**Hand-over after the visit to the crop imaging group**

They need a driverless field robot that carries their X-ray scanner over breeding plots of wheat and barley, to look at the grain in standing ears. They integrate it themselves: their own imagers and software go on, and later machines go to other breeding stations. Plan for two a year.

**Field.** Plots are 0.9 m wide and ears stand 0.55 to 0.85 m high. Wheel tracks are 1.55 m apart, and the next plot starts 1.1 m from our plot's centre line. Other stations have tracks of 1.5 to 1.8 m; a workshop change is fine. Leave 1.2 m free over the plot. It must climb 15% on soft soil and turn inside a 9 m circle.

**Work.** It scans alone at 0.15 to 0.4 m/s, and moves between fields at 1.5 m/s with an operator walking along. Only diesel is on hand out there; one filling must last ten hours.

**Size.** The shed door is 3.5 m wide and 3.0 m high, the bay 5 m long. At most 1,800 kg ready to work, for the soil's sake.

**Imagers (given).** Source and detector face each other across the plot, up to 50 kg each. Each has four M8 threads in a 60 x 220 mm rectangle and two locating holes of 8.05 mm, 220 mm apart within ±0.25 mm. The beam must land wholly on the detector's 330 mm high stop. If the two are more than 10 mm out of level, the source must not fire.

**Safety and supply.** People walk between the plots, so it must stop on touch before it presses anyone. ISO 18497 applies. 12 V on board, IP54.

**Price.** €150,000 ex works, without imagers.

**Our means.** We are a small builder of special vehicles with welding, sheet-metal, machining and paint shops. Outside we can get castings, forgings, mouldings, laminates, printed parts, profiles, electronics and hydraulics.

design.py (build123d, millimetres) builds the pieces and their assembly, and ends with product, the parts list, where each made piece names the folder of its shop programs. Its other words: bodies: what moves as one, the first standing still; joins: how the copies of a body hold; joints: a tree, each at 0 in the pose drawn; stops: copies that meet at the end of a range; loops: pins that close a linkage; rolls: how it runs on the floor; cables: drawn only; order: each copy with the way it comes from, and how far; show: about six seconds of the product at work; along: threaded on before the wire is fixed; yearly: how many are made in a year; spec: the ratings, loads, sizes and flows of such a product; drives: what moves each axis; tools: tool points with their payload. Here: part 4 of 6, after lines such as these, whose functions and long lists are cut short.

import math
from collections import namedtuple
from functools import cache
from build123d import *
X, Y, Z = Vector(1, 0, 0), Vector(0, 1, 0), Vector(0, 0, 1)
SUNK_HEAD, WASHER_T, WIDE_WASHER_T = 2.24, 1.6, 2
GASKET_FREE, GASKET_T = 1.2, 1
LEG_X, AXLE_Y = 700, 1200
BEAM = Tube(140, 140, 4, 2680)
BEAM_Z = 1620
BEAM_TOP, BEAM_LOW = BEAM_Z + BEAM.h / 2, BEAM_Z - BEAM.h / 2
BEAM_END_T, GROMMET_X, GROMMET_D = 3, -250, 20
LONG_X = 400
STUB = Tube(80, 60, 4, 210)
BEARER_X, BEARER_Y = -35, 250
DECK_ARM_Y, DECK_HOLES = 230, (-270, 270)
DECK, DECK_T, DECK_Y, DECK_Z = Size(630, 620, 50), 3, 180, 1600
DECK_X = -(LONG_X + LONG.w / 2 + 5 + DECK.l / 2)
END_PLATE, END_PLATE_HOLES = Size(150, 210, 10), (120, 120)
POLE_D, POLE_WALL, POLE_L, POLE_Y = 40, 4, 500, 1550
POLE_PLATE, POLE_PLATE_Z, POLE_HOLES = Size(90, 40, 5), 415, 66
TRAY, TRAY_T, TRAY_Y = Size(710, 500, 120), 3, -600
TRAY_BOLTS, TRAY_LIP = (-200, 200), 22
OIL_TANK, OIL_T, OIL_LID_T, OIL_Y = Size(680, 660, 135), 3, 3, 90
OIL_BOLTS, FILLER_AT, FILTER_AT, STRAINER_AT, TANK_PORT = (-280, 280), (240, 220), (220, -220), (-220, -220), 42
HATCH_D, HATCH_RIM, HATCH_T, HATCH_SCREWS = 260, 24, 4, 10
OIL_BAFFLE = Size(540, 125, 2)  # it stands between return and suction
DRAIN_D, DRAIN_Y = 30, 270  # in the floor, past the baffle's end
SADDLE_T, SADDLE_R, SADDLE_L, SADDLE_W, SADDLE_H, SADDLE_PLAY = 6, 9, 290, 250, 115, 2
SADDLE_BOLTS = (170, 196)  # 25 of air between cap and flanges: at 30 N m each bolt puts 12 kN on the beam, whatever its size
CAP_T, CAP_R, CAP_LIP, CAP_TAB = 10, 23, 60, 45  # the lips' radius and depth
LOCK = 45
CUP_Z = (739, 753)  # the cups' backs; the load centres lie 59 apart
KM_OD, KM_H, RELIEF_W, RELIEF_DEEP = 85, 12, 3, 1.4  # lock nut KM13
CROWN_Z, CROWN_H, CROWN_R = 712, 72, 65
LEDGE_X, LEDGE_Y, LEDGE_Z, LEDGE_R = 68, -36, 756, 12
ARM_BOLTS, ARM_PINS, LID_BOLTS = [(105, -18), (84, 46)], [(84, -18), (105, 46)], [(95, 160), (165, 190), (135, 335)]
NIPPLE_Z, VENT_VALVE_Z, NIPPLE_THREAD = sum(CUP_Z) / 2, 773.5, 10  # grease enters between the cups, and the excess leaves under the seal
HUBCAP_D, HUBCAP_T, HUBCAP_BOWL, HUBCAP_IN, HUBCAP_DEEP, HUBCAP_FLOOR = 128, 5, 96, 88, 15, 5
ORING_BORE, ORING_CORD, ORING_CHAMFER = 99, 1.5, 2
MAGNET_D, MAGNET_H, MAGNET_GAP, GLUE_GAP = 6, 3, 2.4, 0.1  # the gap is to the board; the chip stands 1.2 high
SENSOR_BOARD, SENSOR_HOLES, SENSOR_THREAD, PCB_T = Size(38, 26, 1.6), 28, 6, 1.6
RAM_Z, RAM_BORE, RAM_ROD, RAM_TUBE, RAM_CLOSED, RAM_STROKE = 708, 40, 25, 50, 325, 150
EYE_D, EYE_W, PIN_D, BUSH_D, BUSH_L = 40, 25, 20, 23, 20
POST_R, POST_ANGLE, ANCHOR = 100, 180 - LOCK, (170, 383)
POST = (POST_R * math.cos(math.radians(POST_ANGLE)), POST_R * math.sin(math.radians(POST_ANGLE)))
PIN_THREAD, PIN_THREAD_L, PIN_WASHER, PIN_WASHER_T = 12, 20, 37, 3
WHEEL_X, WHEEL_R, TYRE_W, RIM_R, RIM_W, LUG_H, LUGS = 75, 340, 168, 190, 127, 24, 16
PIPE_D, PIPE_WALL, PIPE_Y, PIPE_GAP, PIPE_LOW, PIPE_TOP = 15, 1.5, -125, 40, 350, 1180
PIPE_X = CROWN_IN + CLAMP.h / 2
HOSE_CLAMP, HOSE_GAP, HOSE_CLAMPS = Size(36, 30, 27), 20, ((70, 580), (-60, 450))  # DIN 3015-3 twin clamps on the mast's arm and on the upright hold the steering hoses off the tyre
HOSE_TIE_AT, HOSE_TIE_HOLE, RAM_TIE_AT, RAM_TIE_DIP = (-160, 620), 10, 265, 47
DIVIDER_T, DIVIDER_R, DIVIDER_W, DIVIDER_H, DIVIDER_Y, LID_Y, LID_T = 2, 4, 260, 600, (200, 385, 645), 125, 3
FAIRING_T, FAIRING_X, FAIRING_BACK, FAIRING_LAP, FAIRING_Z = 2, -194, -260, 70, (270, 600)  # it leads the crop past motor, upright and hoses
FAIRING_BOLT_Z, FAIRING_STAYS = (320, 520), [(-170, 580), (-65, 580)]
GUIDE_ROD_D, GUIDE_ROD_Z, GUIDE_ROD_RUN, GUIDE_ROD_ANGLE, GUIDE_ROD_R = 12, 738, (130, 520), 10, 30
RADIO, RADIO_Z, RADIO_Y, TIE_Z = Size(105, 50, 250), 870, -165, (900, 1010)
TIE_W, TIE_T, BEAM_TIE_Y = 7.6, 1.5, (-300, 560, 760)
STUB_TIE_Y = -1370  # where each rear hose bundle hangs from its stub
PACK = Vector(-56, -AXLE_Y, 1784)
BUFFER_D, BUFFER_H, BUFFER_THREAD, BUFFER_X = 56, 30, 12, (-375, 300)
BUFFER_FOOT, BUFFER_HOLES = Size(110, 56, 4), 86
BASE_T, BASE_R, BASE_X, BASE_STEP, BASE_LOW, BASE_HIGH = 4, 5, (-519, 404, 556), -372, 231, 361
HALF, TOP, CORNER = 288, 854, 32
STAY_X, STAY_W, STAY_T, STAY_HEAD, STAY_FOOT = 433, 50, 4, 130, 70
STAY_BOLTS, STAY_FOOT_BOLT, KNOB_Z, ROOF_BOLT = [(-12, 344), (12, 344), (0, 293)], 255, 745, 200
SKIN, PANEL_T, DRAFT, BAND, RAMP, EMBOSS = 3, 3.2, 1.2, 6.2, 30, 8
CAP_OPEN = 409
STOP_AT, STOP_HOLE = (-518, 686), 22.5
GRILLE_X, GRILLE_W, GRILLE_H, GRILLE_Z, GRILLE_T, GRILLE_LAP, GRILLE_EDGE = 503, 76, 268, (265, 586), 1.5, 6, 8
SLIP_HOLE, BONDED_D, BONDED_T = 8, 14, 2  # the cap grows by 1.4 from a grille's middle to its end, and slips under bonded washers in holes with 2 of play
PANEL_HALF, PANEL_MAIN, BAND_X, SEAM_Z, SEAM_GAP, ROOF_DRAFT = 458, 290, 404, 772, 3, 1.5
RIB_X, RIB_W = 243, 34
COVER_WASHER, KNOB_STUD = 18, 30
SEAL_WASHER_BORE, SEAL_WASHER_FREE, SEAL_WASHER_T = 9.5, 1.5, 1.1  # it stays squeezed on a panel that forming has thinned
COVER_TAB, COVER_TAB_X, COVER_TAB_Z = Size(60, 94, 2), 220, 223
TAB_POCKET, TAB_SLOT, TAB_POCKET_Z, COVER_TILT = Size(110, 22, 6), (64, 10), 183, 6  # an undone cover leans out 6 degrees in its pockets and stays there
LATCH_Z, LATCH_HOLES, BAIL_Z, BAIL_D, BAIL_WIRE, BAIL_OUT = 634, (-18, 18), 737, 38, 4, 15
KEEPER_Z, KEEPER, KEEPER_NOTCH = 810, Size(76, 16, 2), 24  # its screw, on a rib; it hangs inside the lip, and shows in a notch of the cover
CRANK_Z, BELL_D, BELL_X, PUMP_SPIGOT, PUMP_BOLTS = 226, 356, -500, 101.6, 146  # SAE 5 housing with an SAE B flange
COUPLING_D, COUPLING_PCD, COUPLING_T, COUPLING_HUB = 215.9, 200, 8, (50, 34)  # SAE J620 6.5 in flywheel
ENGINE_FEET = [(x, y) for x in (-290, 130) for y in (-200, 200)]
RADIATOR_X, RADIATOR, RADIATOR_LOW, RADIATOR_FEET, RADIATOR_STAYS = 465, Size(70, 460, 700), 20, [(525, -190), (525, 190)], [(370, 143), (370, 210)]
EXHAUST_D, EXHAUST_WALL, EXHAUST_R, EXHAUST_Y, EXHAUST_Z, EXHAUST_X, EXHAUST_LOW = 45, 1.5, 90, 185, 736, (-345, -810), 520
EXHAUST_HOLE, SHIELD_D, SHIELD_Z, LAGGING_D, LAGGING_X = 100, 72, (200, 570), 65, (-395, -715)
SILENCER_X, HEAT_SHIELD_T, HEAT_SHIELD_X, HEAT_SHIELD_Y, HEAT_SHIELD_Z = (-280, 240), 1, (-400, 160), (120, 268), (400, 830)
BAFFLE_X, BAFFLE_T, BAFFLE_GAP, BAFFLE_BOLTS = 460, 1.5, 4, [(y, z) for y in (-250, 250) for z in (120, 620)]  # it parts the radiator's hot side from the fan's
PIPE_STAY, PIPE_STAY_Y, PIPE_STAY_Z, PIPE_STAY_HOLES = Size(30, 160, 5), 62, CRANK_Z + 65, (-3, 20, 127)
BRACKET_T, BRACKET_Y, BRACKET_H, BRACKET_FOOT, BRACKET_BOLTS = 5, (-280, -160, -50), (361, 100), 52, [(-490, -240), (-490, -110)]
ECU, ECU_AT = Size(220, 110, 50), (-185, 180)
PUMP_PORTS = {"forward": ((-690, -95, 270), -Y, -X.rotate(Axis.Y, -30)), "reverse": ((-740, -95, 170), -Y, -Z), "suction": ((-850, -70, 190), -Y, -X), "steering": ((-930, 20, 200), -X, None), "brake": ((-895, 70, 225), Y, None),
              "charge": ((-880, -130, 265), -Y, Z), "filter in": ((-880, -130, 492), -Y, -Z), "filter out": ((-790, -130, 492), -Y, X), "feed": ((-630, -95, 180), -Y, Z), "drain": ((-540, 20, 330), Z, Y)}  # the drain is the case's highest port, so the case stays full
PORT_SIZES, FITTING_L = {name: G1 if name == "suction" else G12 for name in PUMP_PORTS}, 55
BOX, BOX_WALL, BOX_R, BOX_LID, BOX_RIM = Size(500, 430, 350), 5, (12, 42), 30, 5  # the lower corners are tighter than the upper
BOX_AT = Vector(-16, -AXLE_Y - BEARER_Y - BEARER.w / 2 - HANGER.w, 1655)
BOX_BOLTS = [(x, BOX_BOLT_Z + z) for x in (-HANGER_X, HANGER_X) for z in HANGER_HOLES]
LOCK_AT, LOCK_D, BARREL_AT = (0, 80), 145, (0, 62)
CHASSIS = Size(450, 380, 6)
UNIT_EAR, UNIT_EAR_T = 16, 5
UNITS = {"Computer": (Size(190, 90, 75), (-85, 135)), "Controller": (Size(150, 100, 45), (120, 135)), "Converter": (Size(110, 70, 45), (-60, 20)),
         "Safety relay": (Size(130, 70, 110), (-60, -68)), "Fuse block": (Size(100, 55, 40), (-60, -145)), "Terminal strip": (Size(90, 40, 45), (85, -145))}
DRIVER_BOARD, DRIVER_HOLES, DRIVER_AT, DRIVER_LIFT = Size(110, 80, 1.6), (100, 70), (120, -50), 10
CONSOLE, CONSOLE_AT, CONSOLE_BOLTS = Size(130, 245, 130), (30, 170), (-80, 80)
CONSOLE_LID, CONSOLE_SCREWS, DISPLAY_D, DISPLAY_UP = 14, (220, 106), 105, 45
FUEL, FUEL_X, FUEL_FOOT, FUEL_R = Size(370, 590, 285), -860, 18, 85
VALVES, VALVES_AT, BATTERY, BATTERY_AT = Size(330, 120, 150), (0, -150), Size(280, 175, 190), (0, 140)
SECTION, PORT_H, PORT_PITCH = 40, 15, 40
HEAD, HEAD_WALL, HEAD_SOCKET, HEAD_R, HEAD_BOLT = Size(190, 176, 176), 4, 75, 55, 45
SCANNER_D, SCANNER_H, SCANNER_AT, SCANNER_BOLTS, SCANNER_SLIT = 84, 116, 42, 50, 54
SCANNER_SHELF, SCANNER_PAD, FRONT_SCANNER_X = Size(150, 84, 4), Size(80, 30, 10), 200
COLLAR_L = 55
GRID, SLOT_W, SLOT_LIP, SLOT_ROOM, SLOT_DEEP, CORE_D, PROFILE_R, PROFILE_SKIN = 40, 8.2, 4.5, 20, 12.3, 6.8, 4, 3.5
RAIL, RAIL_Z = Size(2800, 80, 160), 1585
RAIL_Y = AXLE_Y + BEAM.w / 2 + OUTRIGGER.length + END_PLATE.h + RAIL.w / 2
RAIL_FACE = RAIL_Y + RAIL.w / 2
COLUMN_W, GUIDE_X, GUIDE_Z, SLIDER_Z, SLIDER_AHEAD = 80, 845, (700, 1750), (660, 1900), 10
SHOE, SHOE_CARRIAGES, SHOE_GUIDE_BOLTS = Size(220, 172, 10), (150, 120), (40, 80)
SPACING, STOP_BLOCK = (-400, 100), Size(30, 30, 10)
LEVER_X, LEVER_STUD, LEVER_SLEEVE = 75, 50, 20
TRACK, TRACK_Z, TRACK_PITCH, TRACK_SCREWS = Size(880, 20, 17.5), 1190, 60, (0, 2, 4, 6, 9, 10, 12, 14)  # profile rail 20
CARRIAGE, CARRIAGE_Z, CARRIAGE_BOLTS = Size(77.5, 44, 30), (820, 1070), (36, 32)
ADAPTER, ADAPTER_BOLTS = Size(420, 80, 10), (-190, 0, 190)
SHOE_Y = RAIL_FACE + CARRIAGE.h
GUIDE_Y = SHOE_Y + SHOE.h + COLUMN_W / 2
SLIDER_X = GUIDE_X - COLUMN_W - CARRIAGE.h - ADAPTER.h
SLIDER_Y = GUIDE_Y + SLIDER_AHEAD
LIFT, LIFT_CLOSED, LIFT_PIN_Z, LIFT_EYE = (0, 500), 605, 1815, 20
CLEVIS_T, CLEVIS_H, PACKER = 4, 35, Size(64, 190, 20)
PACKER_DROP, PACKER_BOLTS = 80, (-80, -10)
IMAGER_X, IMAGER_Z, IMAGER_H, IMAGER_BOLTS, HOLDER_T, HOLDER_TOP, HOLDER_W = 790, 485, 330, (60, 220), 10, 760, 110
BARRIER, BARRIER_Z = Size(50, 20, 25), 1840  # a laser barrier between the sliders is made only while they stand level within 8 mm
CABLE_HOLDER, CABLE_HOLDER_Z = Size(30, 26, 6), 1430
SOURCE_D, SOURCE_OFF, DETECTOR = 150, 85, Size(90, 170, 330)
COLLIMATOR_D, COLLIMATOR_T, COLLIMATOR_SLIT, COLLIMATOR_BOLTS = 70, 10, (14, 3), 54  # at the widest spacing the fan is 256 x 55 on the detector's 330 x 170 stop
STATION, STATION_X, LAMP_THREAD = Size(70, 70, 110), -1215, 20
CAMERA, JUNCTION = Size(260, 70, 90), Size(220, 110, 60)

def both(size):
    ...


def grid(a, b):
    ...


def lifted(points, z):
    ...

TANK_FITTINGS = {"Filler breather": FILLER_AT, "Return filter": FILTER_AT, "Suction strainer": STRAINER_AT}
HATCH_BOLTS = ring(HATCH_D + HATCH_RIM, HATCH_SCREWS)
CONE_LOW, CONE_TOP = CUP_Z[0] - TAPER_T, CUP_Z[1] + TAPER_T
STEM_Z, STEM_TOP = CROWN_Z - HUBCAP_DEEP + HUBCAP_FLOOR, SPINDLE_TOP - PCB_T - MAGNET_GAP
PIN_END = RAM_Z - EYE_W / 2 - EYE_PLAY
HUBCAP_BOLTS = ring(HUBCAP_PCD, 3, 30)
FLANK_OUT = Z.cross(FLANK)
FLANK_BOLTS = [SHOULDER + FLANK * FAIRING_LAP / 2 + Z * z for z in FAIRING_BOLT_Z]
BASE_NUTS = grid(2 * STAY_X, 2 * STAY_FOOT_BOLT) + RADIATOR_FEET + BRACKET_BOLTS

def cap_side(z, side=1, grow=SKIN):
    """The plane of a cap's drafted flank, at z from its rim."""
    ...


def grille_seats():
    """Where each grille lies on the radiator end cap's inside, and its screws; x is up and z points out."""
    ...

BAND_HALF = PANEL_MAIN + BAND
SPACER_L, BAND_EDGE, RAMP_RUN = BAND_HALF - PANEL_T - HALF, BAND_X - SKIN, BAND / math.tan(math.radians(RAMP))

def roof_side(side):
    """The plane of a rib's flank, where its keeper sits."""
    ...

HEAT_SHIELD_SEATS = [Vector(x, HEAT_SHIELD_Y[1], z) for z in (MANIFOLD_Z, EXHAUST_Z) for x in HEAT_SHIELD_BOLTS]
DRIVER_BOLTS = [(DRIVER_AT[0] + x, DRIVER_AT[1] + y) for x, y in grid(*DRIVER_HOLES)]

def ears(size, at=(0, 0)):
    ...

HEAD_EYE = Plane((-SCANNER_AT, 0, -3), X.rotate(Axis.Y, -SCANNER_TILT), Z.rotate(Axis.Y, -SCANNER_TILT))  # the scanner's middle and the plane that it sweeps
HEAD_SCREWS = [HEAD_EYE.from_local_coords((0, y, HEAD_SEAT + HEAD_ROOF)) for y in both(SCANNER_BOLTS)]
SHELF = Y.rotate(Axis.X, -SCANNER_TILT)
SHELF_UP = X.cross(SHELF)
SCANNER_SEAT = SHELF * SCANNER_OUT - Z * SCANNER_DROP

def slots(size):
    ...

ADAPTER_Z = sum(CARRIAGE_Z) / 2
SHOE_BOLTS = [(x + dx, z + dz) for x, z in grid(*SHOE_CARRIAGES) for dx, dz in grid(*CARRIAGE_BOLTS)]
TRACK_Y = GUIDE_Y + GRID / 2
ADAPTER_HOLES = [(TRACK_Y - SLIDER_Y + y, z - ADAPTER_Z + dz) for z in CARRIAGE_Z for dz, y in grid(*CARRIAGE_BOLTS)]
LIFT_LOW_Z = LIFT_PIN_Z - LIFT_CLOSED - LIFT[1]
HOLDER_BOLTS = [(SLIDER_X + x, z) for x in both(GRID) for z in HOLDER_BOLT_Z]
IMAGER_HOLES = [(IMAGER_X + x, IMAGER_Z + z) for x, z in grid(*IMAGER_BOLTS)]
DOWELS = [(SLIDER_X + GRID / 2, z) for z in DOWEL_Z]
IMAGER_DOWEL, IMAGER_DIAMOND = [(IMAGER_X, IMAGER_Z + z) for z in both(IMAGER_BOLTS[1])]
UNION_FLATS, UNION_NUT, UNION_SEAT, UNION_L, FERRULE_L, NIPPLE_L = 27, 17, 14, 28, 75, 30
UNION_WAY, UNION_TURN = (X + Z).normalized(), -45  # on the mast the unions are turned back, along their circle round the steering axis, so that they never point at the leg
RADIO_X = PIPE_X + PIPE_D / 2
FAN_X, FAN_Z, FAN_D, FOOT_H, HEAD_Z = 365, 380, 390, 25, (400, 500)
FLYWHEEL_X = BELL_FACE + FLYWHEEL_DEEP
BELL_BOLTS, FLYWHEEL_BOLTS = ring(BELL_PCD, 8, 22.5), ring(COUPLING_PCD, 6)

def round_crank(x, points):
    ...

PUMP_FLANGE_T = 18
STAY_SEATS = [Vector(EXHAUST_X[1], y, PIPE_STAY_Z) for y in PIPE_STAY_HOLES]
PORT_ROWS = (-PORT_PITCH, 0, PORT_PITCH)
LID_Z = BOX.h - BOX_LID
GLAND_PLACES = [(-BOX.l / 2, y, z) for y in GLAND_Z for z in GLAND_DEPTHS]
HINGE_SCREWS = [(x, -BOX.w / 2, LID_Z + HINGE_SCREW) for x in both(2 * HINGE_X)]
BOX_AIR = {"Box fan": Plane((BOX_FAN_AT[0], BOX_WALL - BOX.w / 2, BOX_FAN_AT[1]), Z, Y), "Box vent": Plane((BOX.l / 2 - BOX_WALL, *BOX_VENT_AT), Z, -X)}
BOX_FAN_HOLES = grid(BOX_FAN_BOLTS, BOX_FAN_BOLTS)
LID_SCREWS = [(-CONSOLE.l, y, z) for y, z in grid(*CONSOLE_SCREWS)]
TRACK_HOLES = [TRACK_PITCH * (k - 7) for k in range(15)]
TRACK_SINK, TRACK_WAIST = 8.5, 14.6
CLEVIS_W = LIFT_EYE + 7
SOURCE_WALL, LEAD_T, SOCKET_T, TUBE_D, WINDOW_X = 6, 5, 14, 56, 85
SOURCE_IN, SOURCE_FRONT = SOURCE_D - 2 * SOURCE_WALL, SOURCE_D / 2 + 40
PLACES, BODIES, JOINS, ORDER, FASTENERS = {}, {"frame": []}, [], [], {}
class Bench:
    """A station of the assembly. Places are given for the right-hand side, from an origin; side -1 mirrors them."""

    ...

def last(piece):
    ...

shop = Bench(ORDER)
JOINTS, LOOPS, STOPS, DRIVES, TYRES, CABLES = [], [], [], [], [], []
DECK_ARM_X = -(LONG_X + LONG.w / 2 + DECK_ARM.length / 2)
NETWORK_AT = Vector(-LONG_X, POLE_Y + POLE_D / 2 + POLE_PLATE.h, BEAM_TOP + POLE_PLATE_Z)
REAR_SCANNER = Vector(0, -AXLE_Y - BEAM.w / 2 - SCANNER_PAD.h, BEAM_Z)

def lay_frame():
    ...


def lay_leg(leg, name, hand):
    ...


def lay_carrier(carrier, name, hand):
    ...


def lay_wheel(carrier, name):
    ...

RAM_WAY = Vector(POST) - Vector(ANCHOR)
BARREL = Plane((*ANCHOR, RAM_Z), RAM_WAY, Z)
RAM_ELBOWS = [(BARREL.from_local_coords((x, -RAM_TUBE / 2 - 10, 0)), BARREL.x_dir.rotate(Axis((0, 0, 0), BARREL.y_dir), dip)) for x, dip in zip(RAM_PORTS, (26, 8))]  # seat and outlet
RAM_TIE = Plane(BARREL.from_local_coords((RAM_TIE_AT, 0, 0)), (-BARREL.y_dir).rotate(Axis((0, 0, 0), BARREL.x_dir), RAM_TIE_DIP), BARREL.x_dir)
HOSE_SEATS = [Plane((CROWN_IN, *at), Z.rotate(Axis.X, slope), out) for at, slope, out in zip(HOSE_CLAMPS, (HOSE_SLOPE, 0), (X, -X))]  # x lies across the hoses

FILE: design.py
def lay_ram(corner, name):
    anchor, top = Vector(*ANCHOR, RAM_Z), Vector(*POST, RAM_Z)
    built = corner.aside(f"{name} ram", f"{name} cylinder")
    rod_end = Bench(built.steps, built.origin, built.side, f"{name} rod")
    ram = built.place("Steering cylinder", [anchor], Z, RAM_WAY, "z") + rod_end.place("Steering cylinder rod", [top - RAM_WAY.normalized() * RAM_CLOSED], Z, RAM_WAY, "z")
    built.step(ram)
    for bench, at, part in zip((built, rod_end), (anchor, top), ram):
        bench.put("Eye bush", [at - Z * BUSH_L / 2], travel=30, on=[part], by="press")
    for seat, outlet in RAM_ELBOWS:
        built.put("Steering elbow", [seat], -BARREL.y_dir, outlet, travel=20)
    built.put("Cylinder tie", [RAM_TIE.origin], RAM_TIE.z_dir, RAM_TIE.x_dir, "tied", on=ram[:1], by="tie")
    corner.step([f"@{name} ram"], -Z, 50)
    for seat in HOSE_SEATS:
        corner.put("Hose clamp", [seat.origin], seat.z_dir, seat.x_dir, travel=40)
        corner.screw("Cap screw", 6, 35, [seat.origin + seat.z_dir * HOSE_CLAMP.h], seat.z_dir)
    for at, body in ((POST, "frame"), (ANCHOR, corner.body)):
        pin = Bench(corner.steps, corner.origin, corner.side, body)
        pin.put("Pin washer", [(*at, PIN_END)], -Z, travel=25)
        pin.nut(PIN_THREAD, [(*at, PIN_END - PIN_WASHER_T)], -Z)
    out = RAM_WAY.length - RAM_CLOSED
    JOINTS.extend([{"name": f"{name} steering", "type": "hinge", "on": "frame", "moves": corner.body, "at": corner.at((0, 0, NIPPLE_Z)), "axis": Z, "range": [-LOCK, LOCK]},
                   {"name": f"{name} cylinder swing", "type": "hinge", "on": corner.body, "moves": f"{name} cylinder", "at": corner.at(anchor), "axis": Z, "range": [-15, 15]},
                   {"name": f"{name} cylinder stroke", "type": "slide", "on": f"{name} cylinder", "moves": f"{name} rod", "at": corner.at(top), "axis": corner.way(RAM_WAY.normalized()), "range": [-out, RAM_STROKE - out]}])
    LOOPS.append({"between": [f"{name} rod", "frame"], "at": corner.at(top), "axis": Z})
    # 10.7 kN either way (port reliefs at 140 bar on the rod's side, 85 on the piston's), on 51 mm at the worse lock and 99 mm straight ahead
    DRIVES.append({"joint": f"{name} steering", "by": ram, "rated": 550, "peak": 1060, "speed": 25, "brake": True})  # held by load-holding valves, not by a brake


def lay_corner(name, side, end):
    hand = "right" if side > 0 else "left"
    site = Bench(ORDER, (side * LEG_X, end * AXLE_Y, 0), side)
    leg = site.aside(f"{name} leg")
    lay_leg(leg, name, hand)
    carrier = leg.aside(f"{name} carrier", f"{name} carrier")
    lay_carrier(carrier, name, hand)
    leg.step([f"@{name} carrier"], -Z)
    leg.put("Bearing cone", [(0, 0, CUP_Z[0])], -Z, travel=60)
    leg.put("Spindle nut", [(0, 0, CONE_LOW - KM_H)], way=-Z, travel=40)
    corner = Bench(leg.steps, leg.origin, side, carrier.body)
    cap = corner.aside(f"{name} magnet")
    stem = cap.put("Magnet stem", [(0, 0, 0)])
    cap.put("Magnet", [(0, 0, STEM_TOP - MAGNET_H)], travel=20, on=stem, by="glue")
    cap.put("Sensor cap", [(0, 0, CROWN_Z)], way=-Z, flip="x", on=stem, by="glue")
    cap.put("O-ring", [(0, 0, CROWN_Z + 0.4 * ORING_CORD)], travel=120)
    corner.step([f"@{name} magnet"], -Z, 110)
    corner.screw("Button screw", 5, 12, lifted(HUBCAP_BOLTS, CROWN_Z - HUBCAP_T), -Z, [-Z * 60, X * 400])
    lay_ram(corner, name)
    lay_wheel(corner, name)
    guard = corner.aside(f"{name} divider")
    wings = guard.put("Divider", [(WHEEL_X, 0, LEDGE_Z)], flip="x")
    guard.put("Divider lid", [(WHEEL_X, 0, LEDGE_Z + LID_T / 2)], flip="z", on=wings)
    guard.put("Guide rod", [(WHEEL_X + (DIVIDER_W + GUIDE_ROD_D) / 2, DIVIDER_Y[0] + GUIDE_ROD_RUN[0], GUIDE_ROD_Z)], Z, -Y, X, flip="z", on=wings)
    guard.put("Nose edge", [(WHEEL_X, 0, 0)], way=Y, flip="x", on=wings, by="glue")
    guard.put(f"Fairing {hand}", [(0, 0, 0)], way=FLANK_OUT, flip="x")
    seats = [bolt + X * WHEEL_X for bolt in FLANK_BOLTS]
    guard.screw("Button screw", 6, 12, [seat + FLANK_OUT * FAIRING_T for seat in seats], FLANK_OUT)
    guard.nut(6, [seat - FLANK_OUT * DIVIDER_T for seat in seats], -FLANK_OUT)
    corner.step([f"@{name} divider"], Y, 900)
    corner.screw("Button screw", 8, 20, lifted(LID_BOLTS, LEDGE_Z + LID_T))
    corner.put("Fairing spacer", [(FAIRING_X, y, z) for y, z in FAIRING_STAYS], X, way=Z, travel=60)
    corner.put("Washer", [(FAIRING_X - FAIRING_T, y, z) for y, z in FAIRING_STAYS], -X, travel=20)
    corner.screw("Button screw", 6, 50, [(FAIRING_X - FAIRING_T - WASHER_T, y, z) for y, z in FAIRING_STAYS], -X)
    corner.put("Hose tie", [(0, 0, HOSE_TIE_AT[1])], way="tied", flip="z", on=last("Mast"), by="tie")
    if (side, end) == (-1, -1):
        radio = corner.put("Radio", [(RADIO_X, RADIO_Y, RADIO_Z)], way=-Y, flip="y")
        corner.put("Cable tie", [(0, 0, z) for z in TIE_Z], way="tied", flip="z", on=radio + last("Mast"), by="tie")
    else:
        corner.put("Mast tie", [(0, 0, z) for z in TIE_Z], way="tied", flip="z", on=last("Mast"), by="tie")
    site.step([f"@{name} leg"], -Z)
    site.put("Saddle cap", [(0, 0, BEAM_TOP)], travel=80)
    site.screw("Bolt", 12, 60, lifted(grid(*SADDLE_BOLTS), BEAM_TOP + CAP_T))
    for y in both(SADDLE_BOLTS[1]):
        site.nut(12, [(x, y, BEAM_LOW + SADDLE_H - SADDLE_T) for x in both(SADDLE_BOLTS[0])], -Z, [Y * 2 * y])
    return corner


def fix_unit(bench, piece, size, at, d, length, z=Z, x=X, also=()):
    bench.step([*bench.place(piece, [at], z, x), *also], z)
    bench.screw("Cap screw", d, length, [Plane(at, x, z).from_local_coords((*p, UNIT_EAR_T)) for p in ears(size)], z)


def lay_scanner(bench, name, at, out, length):
    """A scanner hangs under its bracket, whose back is at the given place."""
    back = Plane(at, out.cross(Z), Z)
    way = lambda v: back.from_local_coords(v) - back.origin
    seat, up = at + way(SCANNER_SEAT), way(SHELF_UP)
    head = bench.aside(name)
    head.put("Scanner bracket", [at], Z, back.x_dir)
    head.put("Safety scanner", [seat - up * (SCANNER_H / 2 + 2)], -up, way(SHELF))
    head.screw("Cap screw", 5, 12, [seat + up * SCANNER_SHELF.h + back.x_dir * x for x in both(SCANNER_BOLTS)], up)
    bench.step([f"@{name}"], out, 20, [-Z * 300] if out == -Y else ())
    bench.screw("Cap screw", 8, length, [at + out * SCANNER_SHELF.h + back.x_dir * x for x in both(GRID)], out)


TRAY_FLOOR = BEAM_TOP - TRAY.h + TRAY_T
VALVES_PLACE, BATTERY_PLACE = (Vector(x, TRAY_Y + y, TRAY_FLOOR) for x, y in (VALVES_AT, BATTERY_AT))
OIL_TOP = BEAM_TOP + OIL_LID_T


def lay_deck():
    shop.put("Deck", [(DECK_X, DECK_Y, DECK_Z)])
    shop.screw("Button screw", 8, 25, [(DECK_ARM_X + x, DECK_Y + y, DECK_Z) for x in DECK_HOLES for y in both(2 * DECK_ARM_Y)])
    seat = [(FUEL_X, DECK_Y, DECK_Z)]
    tank = shop.put("Fuel tank", seat)
    shop.put("Tank strap", seat, way="threaded", on=tank, by="tie")
    shop.put("Strap ratchet", seat, way=-Z)
    shop.put("Tray", [(0, TRAY_Y, BEAM_TOP)])
    shop.screw("Button screw", 8, 25, [(x, TRAY_Y + y, BEAM_TOP + TRAY_T) for x in both(2 * LONG_X) for y in TRAY_BOLTS])
    for piece, size, at in (("Valve bank", VALVES, VALVES_PLACE), ("Battery", BATTERY, BATTERY_PLACE)):
        fix_unit(shop, piece, size, at, 6, 16)
        shop.nut(6, [at + (*p, -TRAY_T) for p in ears(size)], -Z)
    oil = shop.aside("oil tank")
    shell = oil.put("Oil tank shell", [(0, OIL_Y, BEAM_TOP)])
    ends = [oil.put("Oil tank end", [(0, OIL_Y + way * (OIL_TANK.w + OIL_T) / 2, BEAM_TOP)], -Y, X, Y * way, on=shell)[0] for way in (1, -1)]
    oil.put("Oil tank baffle", [(0, OIL_Y + (OIL_BAFFLE.l - OIL_TANK.w) / 2, BEAM_TOP - OIL_TANK.h + OIL_T + OIL_BAFFLE.w / 2)], X, Y, Z, on=shell + ends[1:])
    oil.put("Drain plug", [(0, OIL_Y + DRAIN_Y, BEAM_TOP - OIL_TANK.h)], -Z, travel=30, on=shell)
    lid = oil.put("Oil tank lid", [(0, OIL_Y, BEAM_TOP + OIL_LID_T / 2)], on=shell + ends)
    bolts = [(x, OIL_Y + y) for x, y in HATCH_BOLTS]
    oil.rivet_nuts(5, lifted(bolts, OIL_TOP), Z, lid)
    oil.put("Hatch gasket", [(0, OIL_Y, OIL_TOP)], travel=20)
    oil.put("Hatch", [(0, OIL_Y, OIL_TOP + GASKET_T)], travel=20)
    oil.screw("Cap screw", 5, 16, lifted(bolts, OIL_TOP + GASKET_T + HATCH_T))
    for piece, (x, y) in TANK_FITTINGS.items():
        bolts = [(x + dx, OIL_Y + y) for dx in both(TANK_PORT + 40)]
        oil.rivet_nuts(5, lifted(bolts, OIL_TOP), Z, lid)
        oil.put("Tank gasket", [(x, OIL_Y + y, OIL_TOP)], travel=20)
        oil.put(piece, [(x, OIL_Y + y, OIL_TOP + GASKET_T)])
        oil.screw("Cap screw", 5, 16, lifted(bolts, OIL_TOP + GASKET_T + UNIT_EAR_T))
    shop.step(["@oil tank"])
    shop.screw("Button screw", 8, 25, [(x, OIL_Y + y, OIL_TOP) for x in both(2 * LONG_X) for y in OIL_BOLTS])
    shop.put("Tube plug", [(-LONG_X, POLE_Y, BEAM_TOP + POLE_L)], travel=30, on=["Pole-1"], by="press")
    shop.step(shop.place("Network unit", [NETWORK_AT]) + shop.place("Network plugs", [NETWORK_AT]), Y)
    shop.screw("Cap screw", 6, 16, [NETWORK_AT + (x, -POLE_PLATE.h, 0) for x in both(POLE_HOLES)], -Y)
    lay_scanner(shop, "rear scanner", REAR_SCANNER, -Y, 12)
    for piece, side, beam in (("Trunk tie", -1, "Long beam-1"), ("Beam tie", 1, "Long beam-2")):
        Bench(ORDER, side=side).put(piece, [(LONG_X, y, BEAM_Z) for y in BEAM_TIE_Y], -Y, X, "tied", flip="z", on=[beam], by="tie")
    for side, stub in ((-1, "Stub-1"), (1, "Stub-2")):
        Bench(ORDER, side=side).put("Stub tie", [(LONG_X, STUB_TIE_Y, BEAM_TOP - STUB.h / 2)], X - Y, (X + Y).normalized(), "tied", flip="z", on=[stub], by="tie")
    for end, beam in BEAMS.items():
        tip = Vector(-BEAM.length / 2, end * AXLE_Y, BEAM_Z)
        shop.put("Grommet", [(GROMMET_X, end * AXLE_Y, BEAM_LOW)], way=-Z, travel=20)
        shop.put("Padding", [tip + X * (HEAD_SOCKET + COLLAR_L)], way=-X, travel=600, on=beam, by="glue")
        shop.put("Collar", [tip + X * HEAD_SOCKET], way=-X, on=beam, by="glue")
        head = shop.aside(f"guard head {end}")
        head.put("Guard head", [tip])
        head.put("Safety scanner", [tip + HEAD_EYE.origin], -HEAD_EYE.z_dir, HEAD_EYE.x_dir, X)
        head.screw("Cap screw", 5, 20, [tip + p for p in HEAD_SCREWS], HEAD_EYE.z_dir)
        shop.step([f"@guard head {end}"], -X)
        for way in (Z, -Z):
            seat = tip + X * HEAD_BOLT + way * (BEAM.h / 2 + 8)
            shop.put("Washer", [seat], way, travel=30)
            shop.screw("Cap screw", 6, 25, [seat + way * WASHER_T], way)


def lay_stop_button(bench, at, way):
    bench.step(bench.place("Stop collar", [at], way) + bench.place("Stop button", [at], way), way, 50)


def lay_pump_end(pack):
    rim = Plane((-CAP_OPEN, 0, 0), -Y, -X)
    cap = pack.aside("pump end")
    cap.put("Pump end cap", [rim.origin], -X, -Y)
    flank = Plane(rim * cap_side(-STOP_AT[0] - CAP_OPEN))
    seat = flank.origin + Z * STOP_AT[1]
    lay_stop_button(cap, seat, flank.z_dir)
    cap.put("Panel nut", [seat - flank.z_dir * SKIN], -flank.z_dir, travel=40)
    pack.step(["@pump end"], -X, 400)


def lay_exhaust(pack):
    """The capsule is still open, so a spanner reaches the sleeve's bolts; the heat shield then covers them."""
    joint = Vector(EXHAUST_X[0], EXHAUST_Y, EXHAUST_Z)
    sleeve = pack.put("Exhaust clamp", [joint], -X, -Y, travel=60, then=[-X * 300], on=["Silencer-1"], by="clamp")
    lagged = pack.aside("tail pipe")
    tail = lagged.put("Tail pipe", [joint], -Y, -X)
    lagged.put("Lagging", [(LAGGING_X[0], EXHAUST_Y, EXHAUST_Z)], -X, way="wound", on=tail, by="linked")
    pack.step(["@tail pipe"], -X, 300)
    JOINS.append([*tail, *sleeve, "clamp"])
    arrestor = pack.aside("arrestor")
    neck = arrestor.put("Spark arrestor", [(EXHAUST_X[1], EXHAUST_Y, SHIELD_Z[0])])
    arrestor.put("Band clamp", [(EXHAUST_X[1], EXHAUST_Y, SHIELD_Z[1])], Z, Y, travel=50, on=neck, by="clamp")
    pack.step(["@arrestor"], -Z, 100)
    JOINS.append([*neck, *tail, "clamp"])
    pack.put("Exhaust stay", [(EXHAUST_X[1], PIPE_STAY_Y, PIPE_STAY_Z + PIPE_STAY.h / 2)], travel=10, then=[-X * 300])
    pack.screw("Cap screw", 8, 16, [p + Z * PIPE_STAY.h for p in STAY_SEATS[:2]])
    pack.screw("Cap screw", 8, 20, [STAY_SEATS[2] + Z * PIPE_STAY.h])
    pack.nut(8, [STAY_SEATS[2] - Z * PIPE_STAY.h], -Z)


def screw_to_panel(bench, points, out, panel_t, t, opening):
    """Screws hold a steel piece on a plastic panel's inside, where the points lie."""
    bench.put("Bonded washer", [p + out * panel_t for p in points], out, travel=20)
    bench.screw("Button screw", 4, 16, [p + out * (panel_t + BONDED_T) for p in points], out)
    bench.nut(4, [p - out * t for p in points], -out, [-out * 10, opening * 300])


def lay_capsule(pack):
    radiator_end = Plane((CAP_OPEN, 0, 0), Y, X)
    cap = pack.aside("radiator end")
    cap.put("Radiator end cap", [radiator_end.origin], X, Y)
    for piece, local, screws in grille_seats():
        seat = Plane(radiator_end.location * local.location)
        cap.put(piece, [seat.origin - seat.z_dir * GRILLE_T / 2], seat.z_dir, Z, -seat.z_dir)
        screw_to_panel(cap, [seat.from_local_coords((*p, 0)) for p in screws], seat.z_dir, SKIN, GRILLE_T, -X)
    pack.step(["@radiator end"], X, 400)
    roof_bolts = lifted(grid(2 * STAY_X, 2 * ROOF_BOLT), TOP)
    pack.put("Cover spacer", roof_bolts, travel=20)
    for out in (Y, -Y):
        pack.put("Cover spacer", [out * HALF + (x, 0, KNOB_Z) for x in both(2 * STAY_X)], out, travel=20)
    roof = pack.aside("roof")
    roof.put("Roof", [(0, 0, 0)])
    for side in (-1, 1):
        flank = roof_side(side)
        seats = [flank.origin + X * x - flank.z_dir * PANEL_T for x in both(2 * RIB_X)]
        roof.put("Keeper", seats, flank.z_dir, X * -side, -flank.z_dir, 30)
        screw_to_panel(roof, seats, flank.z_dir, PANEL_T, KEEPER.h, -Z)
    pack.step(["@roof"])
    seats = [Vector(p) + Z * (SPACER_L + PANEL_T) for p in roof_bolts]
    pack.put("Sealing washer", seats, travel=20)
    pack.put("Cover washer", [p + Z * SEAL_WASHER_T for p in seats], travel=20)
    pack.screw("Button screw", 6, 30, [p + Z * (SEAL_WASHER_T + WASHER_T) for p in seats])
    for side, piece in ((-1, "Service cover"), (1, "Inner cover")):
        cover, out = pack.aside(piece), Y * side
        skin = cover.put(piece, [out * PANEL_MAIN], out, X * -side)
        cover.put("Scoop back", [out * PANEL_MAIN], out, X * -side, on=skin, by="glue")
        cover.put("Cover tab", [out * (PANEL_MAIN - PANEL_T - COVER_TAB.h / 2) + (x, 0, COVER_TAB_Z) for x in both(2 * COVER_TAB_X)], out, X, -out, on=skin, by="glue")
        seats = [out * PANEL_MAIN + (x, 0, LATCH_Z) for x in both(2 * RIB_X)]
        cover.put("Latch", seats, out, X * -side)
        cover.screw("Button screw", 4, 12, [p + Z * z + out * 2 for p in seats for z in LATCH_HOLES], out)
        cover.nut(4, [p + Z * z - out * PANEL_T for p in seats for z in LATCH_HOLES], -out)
        pack.step([f"@{piece}"], Z.rotate(Axis.X, -side * COVER_TILT), 60, [out * 200])
        pack.steps[-1]["turn"] = {"at": pack.at(out * PANEL_MAIN + Z * BASE_LOW), "axis": X * -side, "angle": COVER_TILT}  # its tabs stand in the pockets behind the base's wall
        for piece, off in (("Sealing washer", 0), ("Cover washer", SEAL_WASHER_T), ("Cover knob", SEAL_WASHER_T + WASHER_T)):
            pack.put(piece, [out * (BAND_HALF + off) + (x, 0, KNOB_Z) for x in both(2 * STAY_X)], out, travel=KNOB_STUD + 5)

def lay_power_pack():
    site, here = Bench(ORDER, PACK), [(0, 0, 0)]
    mounts = [(x, y) for x in BUFFER_X for y in both(2 * BEARER_Y)]
    site.put("Rubber mount", lifted(mounts, -BASE_T - BUFFER_H), travel=40)
    site.screw("Button screw", 8, 25, [(x + dx, y, BUFFER_FOOT.h - BASE_T - BUFFER_H) for x, y in mounts for dx in both(BUFFER_HOLES)])
    pack = site.aside("power unit")
    base = pack.put("Capsule base", here)
    for out in (Y, -Y):
        pack.put("Tab pocket", [out * HALF + (x, 0, TAB_POCKET_Z) for x in both(2 * COVER_TAB_X)], Z, X * -out.Y, -out, 50, on=base)
    pack.rivet_nuts(8, lifted(BASE_NUTS, 0), Z, base)
    pack.put("Corner bracket", here, way=-X)
    pack.screw("Cap screw", 8, 25, lifted(BRACKET_BOLTS, BRACKET_T), then=[Z * 400])
    engine = pack.aside("engine")
    engine.step([name for piece in ("Engine", "Air filter", "Silencer", "Alternator", "Starter") for name in engine.place(piece, here)] + engine.place("Fan", [(FAN_X, 0, FAN_Z)], X))
    engine.put("Flywheel coupling", here, way=-X)
    engine.screw("Cap screw", 8, 20, round_crank(FLYWHEEL_X - COUPLING_T, FLYWHEEL_BOLTS), -X)
    engine.put("Pump plate", here, way=-X)
    engine.screw("Cap screw", 10, 30, round_crank(BELL_X, BELL_BOLTS), -X)
    pack.step(["@engine"], Z, 600)
    pack.screw("Bolt", 12, 25, lifted(ENGINE_FEET, -BASE_T), -Z)
    pack.put("Radiator", here, way=X, travel=300)
    pack.screw("Cap screw", 8, 30, lifted(RADIATOR_FEET, 8))
    fix_unit(pack, "Engine controller", ECU, Vector(BASE_X[0] - BRACKET_T, *ECU_AT), 5, 10, -X, Z)
    site.step(["@power unit"])
    for side in (1, -1):
        site.screw("Bolt", 10, 12, [(x, side * BEARER_Y, 0) for x in BUFFER_X], then=[Z * 400, Y * side * 200])
        stays = [*site.put("Capsule stay", [(-STAY_X, 0, 0)], Z, X * side, travel=BASE_HIGH + 10, then=[Y * side * 300]),
                 *site.put("Capsule stay", [(STAY_X, 0, 0)], Z, X * side, Y * side)]
        site.screw("Cap screw", 8, 25, [(x, side * STAY_FOOT_BOLT, STAY_T) for x in both(2 * STAY_X)], then=[Z * 400])
        for washer, length, bolts in (("Washer", 16, RADIATOR_STAYS), ("Cover washer", 20, [(x - STAY_X, z) for x, z in STAY_BOLTS])):
            site.put(washer, [(x, side * (HALF + BASE_T), z) for x, z in bolts], Y * side, travel=20)
            site.screw("Button screw", 6, length, [(x, side * (HALF + BASE_T + WASHER_T), z) for x, z in bolts], Y * side)
        site.nut(6, [(x - STAY_X, side * (HALF - STAY_T), z) for x, z in STAY_BOLTS], -Y * side, [Z * 200])
        for stay, x in zip(stays, both(2 * STAY_X)):
            site.rivet_nuts(6, [(x, side * ROOF_BOLT, TOP)], Z, [stay])
            site.rivet_nuts(6, [(x, side * HALF, KNOB_Z)], Y * side, [stay])
    site.put("Radiator baffle", [(BAFFLE_X + BAFFLE_T / 2, 0, 0)], X, Y)
    site.screw("Button screw", 6, 12, [(BAFFLE_X + BAFFLE_T, y, z) for y, z in BAFFLE_BOLTS], X)
    lay_pump_end(site)
    site.put("Pump", here, way=-X)
    for y in both(PUMP_BOLTS):
        site.screw("Cap screw", 12, 40, [(BELL_X - PUMP_FLANGE_T, y, CRANK_Z)], -X, [Y * y / 2, -X * 600])
    for name, (at, way, outlet) in PUMP_PORTS.items():
        site.put("Suction elbow" if name == "suction" else "Hose fitting" if outlet is None else "Hose elbow", [at], way, outlet, travel=25, then=[outlet * 80, -X * 600] if name == "drain" else ())
    lay_exhaust(site)
    site.put("Heat shield", here, way=Y)
    site.screw("Button screw", 6, 12, [p + Y * HEAT_SHIELD_T for p in HEAT_SHIELD_SEATS], Y)
    lay_capsule(site)


BOX_PLANE = Plane(BOX_AT, X, -Y)
CHASSIS_Z = BOX_WALL + CHASSIS.h


def in_box(*point):
    return BOX_PLANE.from_local_coords(point)


def lay_control_box():
    box = shop.aside("control box")
    box.put("Control box", [BOX_AT], -Y, X)
    box.put("Cable gland", [in_box(*p) for p in GLAND_PLACES], -X)
    box.put("Gland nut", [in_box(*p) + X * BOX_WALL for p in GLAND_PLACES], X, travel=20)
    box.put("Box sleeve", [in_box(*p, 0) for p in BOX_BOLTS], -Y, travel=20)
    seat = in_box(-BOX.l / 2, *CONSOLE_AT)
    face = seat - X * CONSOLE.l
    box.step(box.place("Console", [seat], -Y, X) + box.place("Console display", [face + Z * DISPLAY_UP], -X, Z) + box.place("Console key", [face + (0, -20, -65)], -X, Z) + box.place("Console switch", [seat + (-60, -CONSOLE.h / 2, -25)], -Y), -X)
    box.screw("Button screw", 4, 12, [seat + (x, -z, y) for x, y, z in LID_SCREWS], -X)
    box.put("Washer", [seat + (BOX_WALL, 0, z) for z in CONSOLE_BOLTS], X, travel=20)
    box.screw("Cap screw", 6, 16, [seat + (BOX_WALL + WASHER_T, 0, z) for z in CONSOLE_BOLTS], X)
    chassis = box.aside("chassis")
    chassis.put("Chassis plate", [in_box(0, 0, BOX_WALL + CHASSIS.h / 2)], -Y, X)
    for piece, (size, at) in UNITS.items():
        fix_unit(chassis, piece, size, in_box(*at, CHASSIS_Z), 5, 10, -Y)
    chassis.put("Board spacer", [in_box(*p, CHASSIS_Z) for p in DRIVER_BOLTS], -Y)
    chassis.put("Driver board", [in_box(*DRIVER_AT, CHASSIS_Z + DRIVER_LIFT)], -Y, X)
    chassis.screw("Cap screw", 3, 16, [in_box(*p, CHASSIS_Z + DRIVER_LIFT + PCB_T) for p in DRIVER_BOLTS], -Y)
    box.step(["@chassis"], -Y, 400)
    for piece, local in BOX_AIR.items():
        wall = Plane(BOX_PLANE.location * local.location)
        box.put(piece, [wall.origin], wall.z_dir, wall.x_dir, -Y)
        box.screw("Button screw", 5, 16, [wall.from_local_coords((*p, -BOX_WALL)) for p in BOX_FAN_HOLES], -wall.z_dir)
    shop.step(["@control box"], -Y)
    shop.screw("Cap screw", 8, 30, [in_box(*p, CHASSIS_Z) for p in BOX_BOLTS], -Y)
    door = shop.place("Box door", [in_box(0, 0, LID_Z)], -Y, X)
    shop.step(door + shop.place("Lock barrel", [in_box(*BARREL_AT, LID_Z + 26)], -Y), -Y)
    shop.screw("Button screw", 5, 16, [in_box(*p) for p in HINGE_SCREWS], -Z)


HOLDER_Y = SLIDER_Y + COLUMN_W / 2
HOLDER_FACE = HOLDER_Y + HOLDER_T
STOP_Z = RAIL_Z - GRID / 2
RAIL_TOP, RAIL_BACK = RAIL_Z + RAIL.h / 2, RAIL_Y - RAIL.w / 2
CAMERA_AT, JUNCTION_AT, STATION_AT = Vector(0, RAIL_FACE, STOP_Z), Vector(0, RAIL_BACK, RAIL_Z + GRID / 2), Vector(STATION_X, RAIL_Y - GRID / 2, RAIL_TOP)
FRONT_SCANNER, RIGHT_SCANNER = Vector(FRONT_SCANNER_X, RAIL_FACE, RAIL_Z + slots(RAIL.h)[-1]), Vector(RAIL.l / 2, RAIL_Y, RAIL_Z + slots(RAIL.h)[-1])
BARRIER_AT = Vector(SLIDER_X - COLUMN_W / 2, SLIDER_Y + GRID / 2, BARRIER_Z)


def lay_rail():
    rail = shop.aside("sensor rail")
    rail.put("Sensor rail", [(0, RAIL_Y, RAIL_Z)], X, Y)
    back = [(x + dx, RAIL_BACK, RAIL_Z + z) for x in both(2 * LONG_X) for dx, z in grid(*END_PLATE_HOLES)]
    rail.slot_nuts(8, back, -Y, X, RAIL.l)
    rail.slot_nuts(8, [FRONT_SCANNER + X * x for x in both(GRID)], Y, X, RAIL.l)
    for size, at, out in ((CAMERA, CAMERA_AT, Y), (JUNCTION, JUNCTION_AT, -Y), (STATION, STATION_AT, Z)):
        rail.slot_nuts(6, [at + X * x for x, _ in ears(size)], out, X, RAIL.l)
    fix_unit(rail, "Camera head", CAMERA, CAMERA_AT, 6, 16, Y, -X)  # its lenses look down on the ears
    fix_unit(rail, "Junction box", JUNCTION, JUNCTION_AT, 6, 16, -Y)
    fix_unit(rail, "Stop station", STATION, STATION_AT, 6, 16, also=rail.place("Station button", [STATION_AT + (0, 20 - STATION.w / 2, 0.6 * STATION.h)], -Y))
    lay_scanner(rail, "front scanner", FRONT_SCANNER, Y, 16)
    shop.step(["@sensor rail"], Y)
    shop.screw("Cap screw", 8, 20, [Vector(p) - Y * END_PLATE.h for p in back], -Y)


def lay_clevis(bench, z, length):
    bench.put("Lift bracket", [(GUIDE_X, HOLDER_FACE, z)], Y, X)
    bench.screw("Cap screw", 6, length, [(GUIDE_X + x, HOLDER_FACE + CLEVIS_T, z) for x in both(GRID)], Y)


def lay_track(bench, middle, out, along, carriages, body):
    """A profile rail on a slot, with the carriages of the given body."""
    screws = [middle + along * TRACK_HOLES[k] for k in TRACK_SCREWS]
    bench.slot_nuts(5, screws, out, along, RAIL.l / 2)
    bench.step(bench.place("Ball rail", [middle], out, along) + bench.place("Carriage", carriages, out, along, body=body), out)
    bench.screw("Cap screw", 5, 20, [p + out * (TRACK.h - TRACK_SINK) for p in screws], out, [out * TRACK_SINK, Y * 300])


def lay_shoe(column, name):
    """The guide column rolls along the rail on four carriages; one lever locks it."""
    fixed, lever = Bench(ORDER, side=column.side), Vector(GUIDE_X + LEVER_X, RAIL_FACE, STOP_Z)
    for z in both(SHOE_CARRIAGES[1]):
        lay_track(fixed, Vector(GUIDE_X + sum(SPACING) / 2, RAIL_FACE, RAIL_Z + z), Y, X, [(GUIDE_X + x, RAIL_FACE, RAIL_Z + z) for x in both(SHOE_CARRIAGES[0])], column.body)
    stops = [lever + X * (end + way * (LEVER_SLEEVE + STOP_BLOCK.l) / 2) for end, way in zip(SPACING, (-1, 1))]
    for bench, at in ((fixed, stops[0]), (column, lever), (fixed, stops[1])):
        bench.slot_nuts(8, [at], Y, X, RAIL.l / 2)
    blocks = fixed.put("Stop block", [p + Y * STOP_BLOCK.h / 2 for p in stops], Y)
    fixed.screw("Cap screw", 8, 20, [p + Y * STOP_BLOCK.h for p in stops], Y)
    sleeve = column.put("Lever sleeve", [lever], Y)
    upright = column.aside(column.body)
    upright.put("Guide column", [(GUIDE_X, GUIDE_Y, GUIDE_Z[0])], flip="x")
    back = [Vector(GUIDE_X + x, SHOE_Y, RAIL_Z + z) for x, z in grid(*SHOE_GUIDE_BOLTS)]
    upright.slot_nuts(8, [p + Y * SHOE.h for p in back], -Y, Z, RAIL.l / 2)
    upright.put("Column shoe", [(GUIDE_X, SHOE_Y + SHOE.h / 2, RAIL_Z)], -Y, X, flip="x")
    upright.screw("Sunk screw", 8, 20, back, -Y)
    column.step([f"@{column.body}"], Y)
    column.screw("Cap screw", 5, 16, [(GUIDE_X + x, SHOE_Y + SHOE.h, RAIL_Z + z) for x, z in SHOE_BOLTS], Y)
    column.put("Clamp lever", [lever + Y * (CARRIAGE.h + SHOE.h)], Y, X, travel=60)
    JOINTS.append({"name": f"{name} spacing", "type": "slide", "on": "frame", "moves": column.body, "at": column.at((GUIDE_X, RAIL_FACE, RAIL_Z)), "axis": column.way(X), "range": SPACING, "holds_by": [*sleeve, "Sensor rail-1"]})
    STOPS.extend({"joint": f"{name} spacing", "at": end, "between": [*sleeve, stop]} for end, stop in zip(SPACING, blocks))


def lay_imager(moving, name):
    imager = moving.aside(f"{name} imager")
    holder = imager.put("Imager holder", [(0, HOLDER_Y + HOLDER_T / 2, 0)], -Y, X, flip="z")
    for pin, places, y, way in (("Dowel", DOWELS, HOLDER_FACE, -Y), ("Dowel", [IMAGER_DOWEL], HOLDER_Y, Y), ("Diamond pin", [IMAGER_DIAMOND], HOLDER_FACE, Y)):
        imager.put(pin, [(x, y, z) for x, z in places], way, X, travel=20, on=holder, by="press")
    if name == "source":
        axis = Vector(IMAGER_X, HOLDER_FACE + SOURCE_OFF, IMAGER_Z)
        case, front = imager.place("Source housing", [axis], flip="x"), SOURCE_OFF + SOURCE_FRONT
        imager.step(case + [copy for part in ("shield", "socket", "tube", "bellows") for copy in imager.place(f"Source {part}", [axis], flip="x")], Y)
        imager.put("Collimator", [axis - X * WINDOW_X], -X, Z)
        imager.screw("Cap screw", 5, 16, [axis + (-WINDOW_X - COLLIMATOR_T, y, 0) for y in both(COLLIMATOR_BOLTS)], -X)
    else:
        case, front = imager.put("Detector", [(IMAGER_X, HOLDER_FACE, IMAGER_Z)], way=Y), DETECTOR.w
    imager.screw("Button screw", 8, 20, [(x, HOLDER_Y, z) for x, z in IMAGER_HOLES], -Y)  # low heads: they pass the guide column
    imager.put("Contact edge", [(IMAGER_X, HOLDER_FACE + front, IMAGER_Z)], way=Y, flip="x", on=case, by="glue")
    lay_clevis(imager, LIFT_LOW_Z, 12)
    moving.step([f"@{name} imager"], Y)
    moving.screw("Cap screw", 8, 20, [(x, HOLDER_FACE, z) for x, z in HOLDER_BOLTS], Y)
    TOOLS.append({"on": holder[0], "at": moving.at((IMAGER_X, HOLDER_FACE + SOURCE_OFF, IMAGER_Z)), "payload_kg": 50})


def lay_column(name, side):
    column, moving = (Bench(ORDER, side=side, body=f"{name} {body}") for body in ("column", "slider"))
    lay_shoe(column, name)
    seat, front, inner = Vector(GUIDE_X - COLUMN_W / 2, TRACK_Y, TRACK_Z), GUIDE_Y + COLUMN_W / 2, SLIDER_X + COLUMN_W / 2
    lay_track(column, seat, -X, Z, [(seat.X, TRACK_Y, z) for z in CARRIAGE_Z], moving.body)
    bolts = [Vector(GUIDE_X + x, front, LIFT_PIN_Z - PACKER_DROP + z) for x in both(GRID) for z in PACKER_BOLTS]
    column.slot_nuts(8, bolts, Y, Z, 200)
    column.put("Packer", [(GUIDE_X, front + PACKER.h / 2, LIFT_PIN_Z - PACKER_DROP)], -Y, X, Y, flip="z")
    column.screw("Button screw", 8, 30, [p + Y * PACKER.h for p in bolts], Y)
    lay_clevis(column, LIFT_PIN_Z, 16)
    if side < 0:
        column.put("Warning lamp", [(GUIDE_X + GRID / 2, GUIDE_Y - GRID / 2, GUIDE_Z[1])])
    moving.put("Carriage plate", [(inner + ADAPTER.h / 2, SLIDER_Y, ADAPTER_Z)], -X, Y)
    moving.screw("Sunk screw", 5, 16, [(inner, SLIDER_Y + y, ADAPTER_Z + z) for y, z in ADAPTER_HOLES], -X)
    moving.put("Slider column", [(SLIDER_X, SLIDER_Y, SLIDER_Z[0])], way=-X)
    heads = [Vector(inner - COLUMN_W, SLIDER_Y, ADAPTER_Z + z) for z in ADAPTER_BOLTS]
    moving.put("Wide washer", heads, -X, travel=20)
    moving.screw("Cap screw", 8, 90, [p - X * WIDE_WASHER_T for p in heads], -X)
    moving.slot_nuts(5, [BARRIER_AT + Z * z for z, _ in ears(BARRIER)], -X, Z, 150)
    fix_unit(moving, "Barrier receiver" if side < 0 else "Barrier emitter", BARRIER, BARRIER_AT, 5, 16, -X, Z)
    if side < 0:
        holder = Vector(SLIDER_X - GRID / 2, SLIDER_Y - COLUMN_W / 2, CABLE_HOLDER_Z)
        moving.slot_nuts(5, [holder], -Y, Z, 500)
        moving.put("Cable holder", [holder - Y * CABLE_HOLDER.h / 2], -Y, Z, travel=30)
        moving.screw("Button screw", 5, 16, [holder - Y * CABLE_HOLDER.h], -Y)
    moving.slot_nuts(8, [(x, HOLDER_Y, z) for x, z in HOLDER_BOLTS], Y, -Z, 250)
    lay_imager(moving, name)
    pins = [Vector(GUIDE_X, HOLDER_FACE + CLEVIS_H, z) for z in (LIFT_PIN_Z, LIFT_LOW_Z)]
    lift = column.place("Lift actuator", pins[:1], -Z, -Y) + moving.place("Lift rod", pins[1:], -Z, -Y)
    column.step(lift, Y)
    for bench, pin in zip((column, moving), pins):
        bench.screw("Cap screw", 6, 35, [pin + X * CLEVIS_W / 2], X)
        bench.nut(6, [pin - X * CLEVIS_W / 2], -X)
    JOINTS.append({"name": f"{name} height", "type": "slide", "on": column.body, "moves": moving.body, "at": column.at(seat), "axis": Z, "range": LIFT})
    DRIVES.append({"joint": f"{name} height", "by": lift, "rated": 1200, "peak": 1200, "speed": 10, "brake": True})  # held by its self-locking screw, not by a brake


TOOLS = []
BEAMS = lay_frame()
CORNERS = {f"{place} {hand}": lay_corner(f"{place} {hand}", side, end) for place, end in (("rear", -1), ("front", 1)) for hand, side in (("left", -1), ("right", 1))}
lay_deck()
lay_power_pack()
lay_control_box()
lay_rail()
lay_column("source", -1)
lay_column("detector", 1)
lay_scanner(shop, "right scanner", RIGHT_SCANNER, X, 20)


# Hoses and cables

HOSE, LEAD, RED = "black rubber", "#2a2a2a plastic", "#b02018 plastic"
HOSE_BEND, SENSOR_LEAD, POWER_LEAD = 170, 3, 10
GUARD_WIRE, GUARD_PITCH, BUNDLE_D = 5, 26, 46


def rounded(d, stretches, bend=None):
    """Marks (body, point, direction) along corners, in stretches of (body, points); each corner is rounded as far as its neighbours allow."""
    bodies, points = zip(*[(body, Vector(p)) for body, run in stretches for p in run])
    runs = [b - a for a, b in zip(points, points[1:])]
    ways = [run.normalized() for run in runs]
    turns = [0, *((a - b).length / (a + b).length for a, b in zip(ways, ways[1:])), 0]
    room = [run.length / max(a + b, 1e-6) for run, a, b in zip(runs, turns, turns[1:])]
    marks = [[bodies[0], points[0], ways[0]]]
    for k in range(1, len(runs)):
        reach = turns[k] * min(bend or 10 * d + 60, room[k - 1], room[k])
        for mark in ([bodies[k], points[k] - ways[k - 1] * reach, ways[k - 1]], [bodies[k], points[k] + ways[k] * reach, ways[k]]):
            if (mark[1] - marks[-1][1]).length > d / 2 and (mark[1] - points[-1]).length > d / 2:
                marks.append(mark)
    return marks + [[bodies[-1], points[-1], ways[-1]]]


def cable(d, finish, *stretches, bend=None):
    CABLES.append({"d": d, "finish": finish, "through": rounded(d, stretches, bend)})


def spiral_guard(marks, inside):
    """A plastic coil round the hoses that pass the given marks."""
    path = Edge.make_spline([at for _, at, _ in marks], [way for *_, way in marks])
    steps, r, out, coil = round(3 * path.length / GUARD_PITCH), (inside + GUARD_WIRE) / 2, Y, []
    for k in range(steps + 1):
        along = path % (k / steps)
        out = (out - along * out.dot(along)).normalized().rotate(Axis((0, 0, 0), along), 120)
        coil.append(["frame", path @ (k / steps) + out * r, (along.cross(out) * 2 * math.pi * r + along * GUARD_PITCH).normalized()])
    CABLES.append({"d": GUARD_WIRE, "finish": "#1d1b1a plastic", "through": coil})


def fixed(d, finish, *points):
    cable(d, finish, ("frame", points))


def beside(way, offset):
    """The corners of a line that keeps its place in a bundle; the way's first and last point only give directions."""
    offset, corners = Vector(offset), []
    for before, p, after in zip(way, way[1:], way[2:]):
        a, b = (Vector(p) - before).normalized(), (Vector(after) - p).normalized()
        offset -= a * (offset.dot(a + b) / a.dot(a + b))
        corners.append(offset + p)
        offset -= b * offset.dot(b)
    return corners


def leaving(at, way, run):
    return [Vector(at), Vector(at) + way * run]


def entering(at, way, run):
    return leaving(at, way, run)[::-1]


def rear_port(x, row, run=120):
    return entering(VALVES_PLACE + (x, -VALVES.w / 2 - PORT_H, VALVES.h / 2 + PORT_ROWS[row]), -Y, run)


def top_port(x, row, run=170):
    return entering(VALVES_PLACE + (x, PORT_ROWS[row], VALVES.h + PORT_H), Z, run)


def pump_port(name, run):
    (at, way, outlet), size = PUMP_PORTS[name], PORT_SIZES[name]
    return leaving(PACK + at + way * FITTING_L, way, run) if outlet is None else leaving(PACK + at + way * size.rise + outlet * size.reach, outlet, run)


KNEE = Plane((PIPE_X, PIPE_Y, PIPE_TOP + UNION_L), Y.rotate(Axis.Z, UNION_TURN), UNION_WAY.rotate(Axis.Z, UNION_TURN))  # z runs along the hoses as they leave the unions
KNEE_STRAIGHT = FERRULE_L + 20
LOOP_WAYS = {-1: [(760, -1410, 1400), (810, -1390, 1490), (825, -1375, 1580), (560, -1378, 1635), (190, -1378, 1515), (175, -1100, 1490), (100, -900, 1620)],
             1: [(765, 990, 1425), (795, 995, 1510), (805, 1000, 1645), (468, 900, 1645), (468, -500, 1645), (468, -690, 1880), (100, -740, 1900)]}
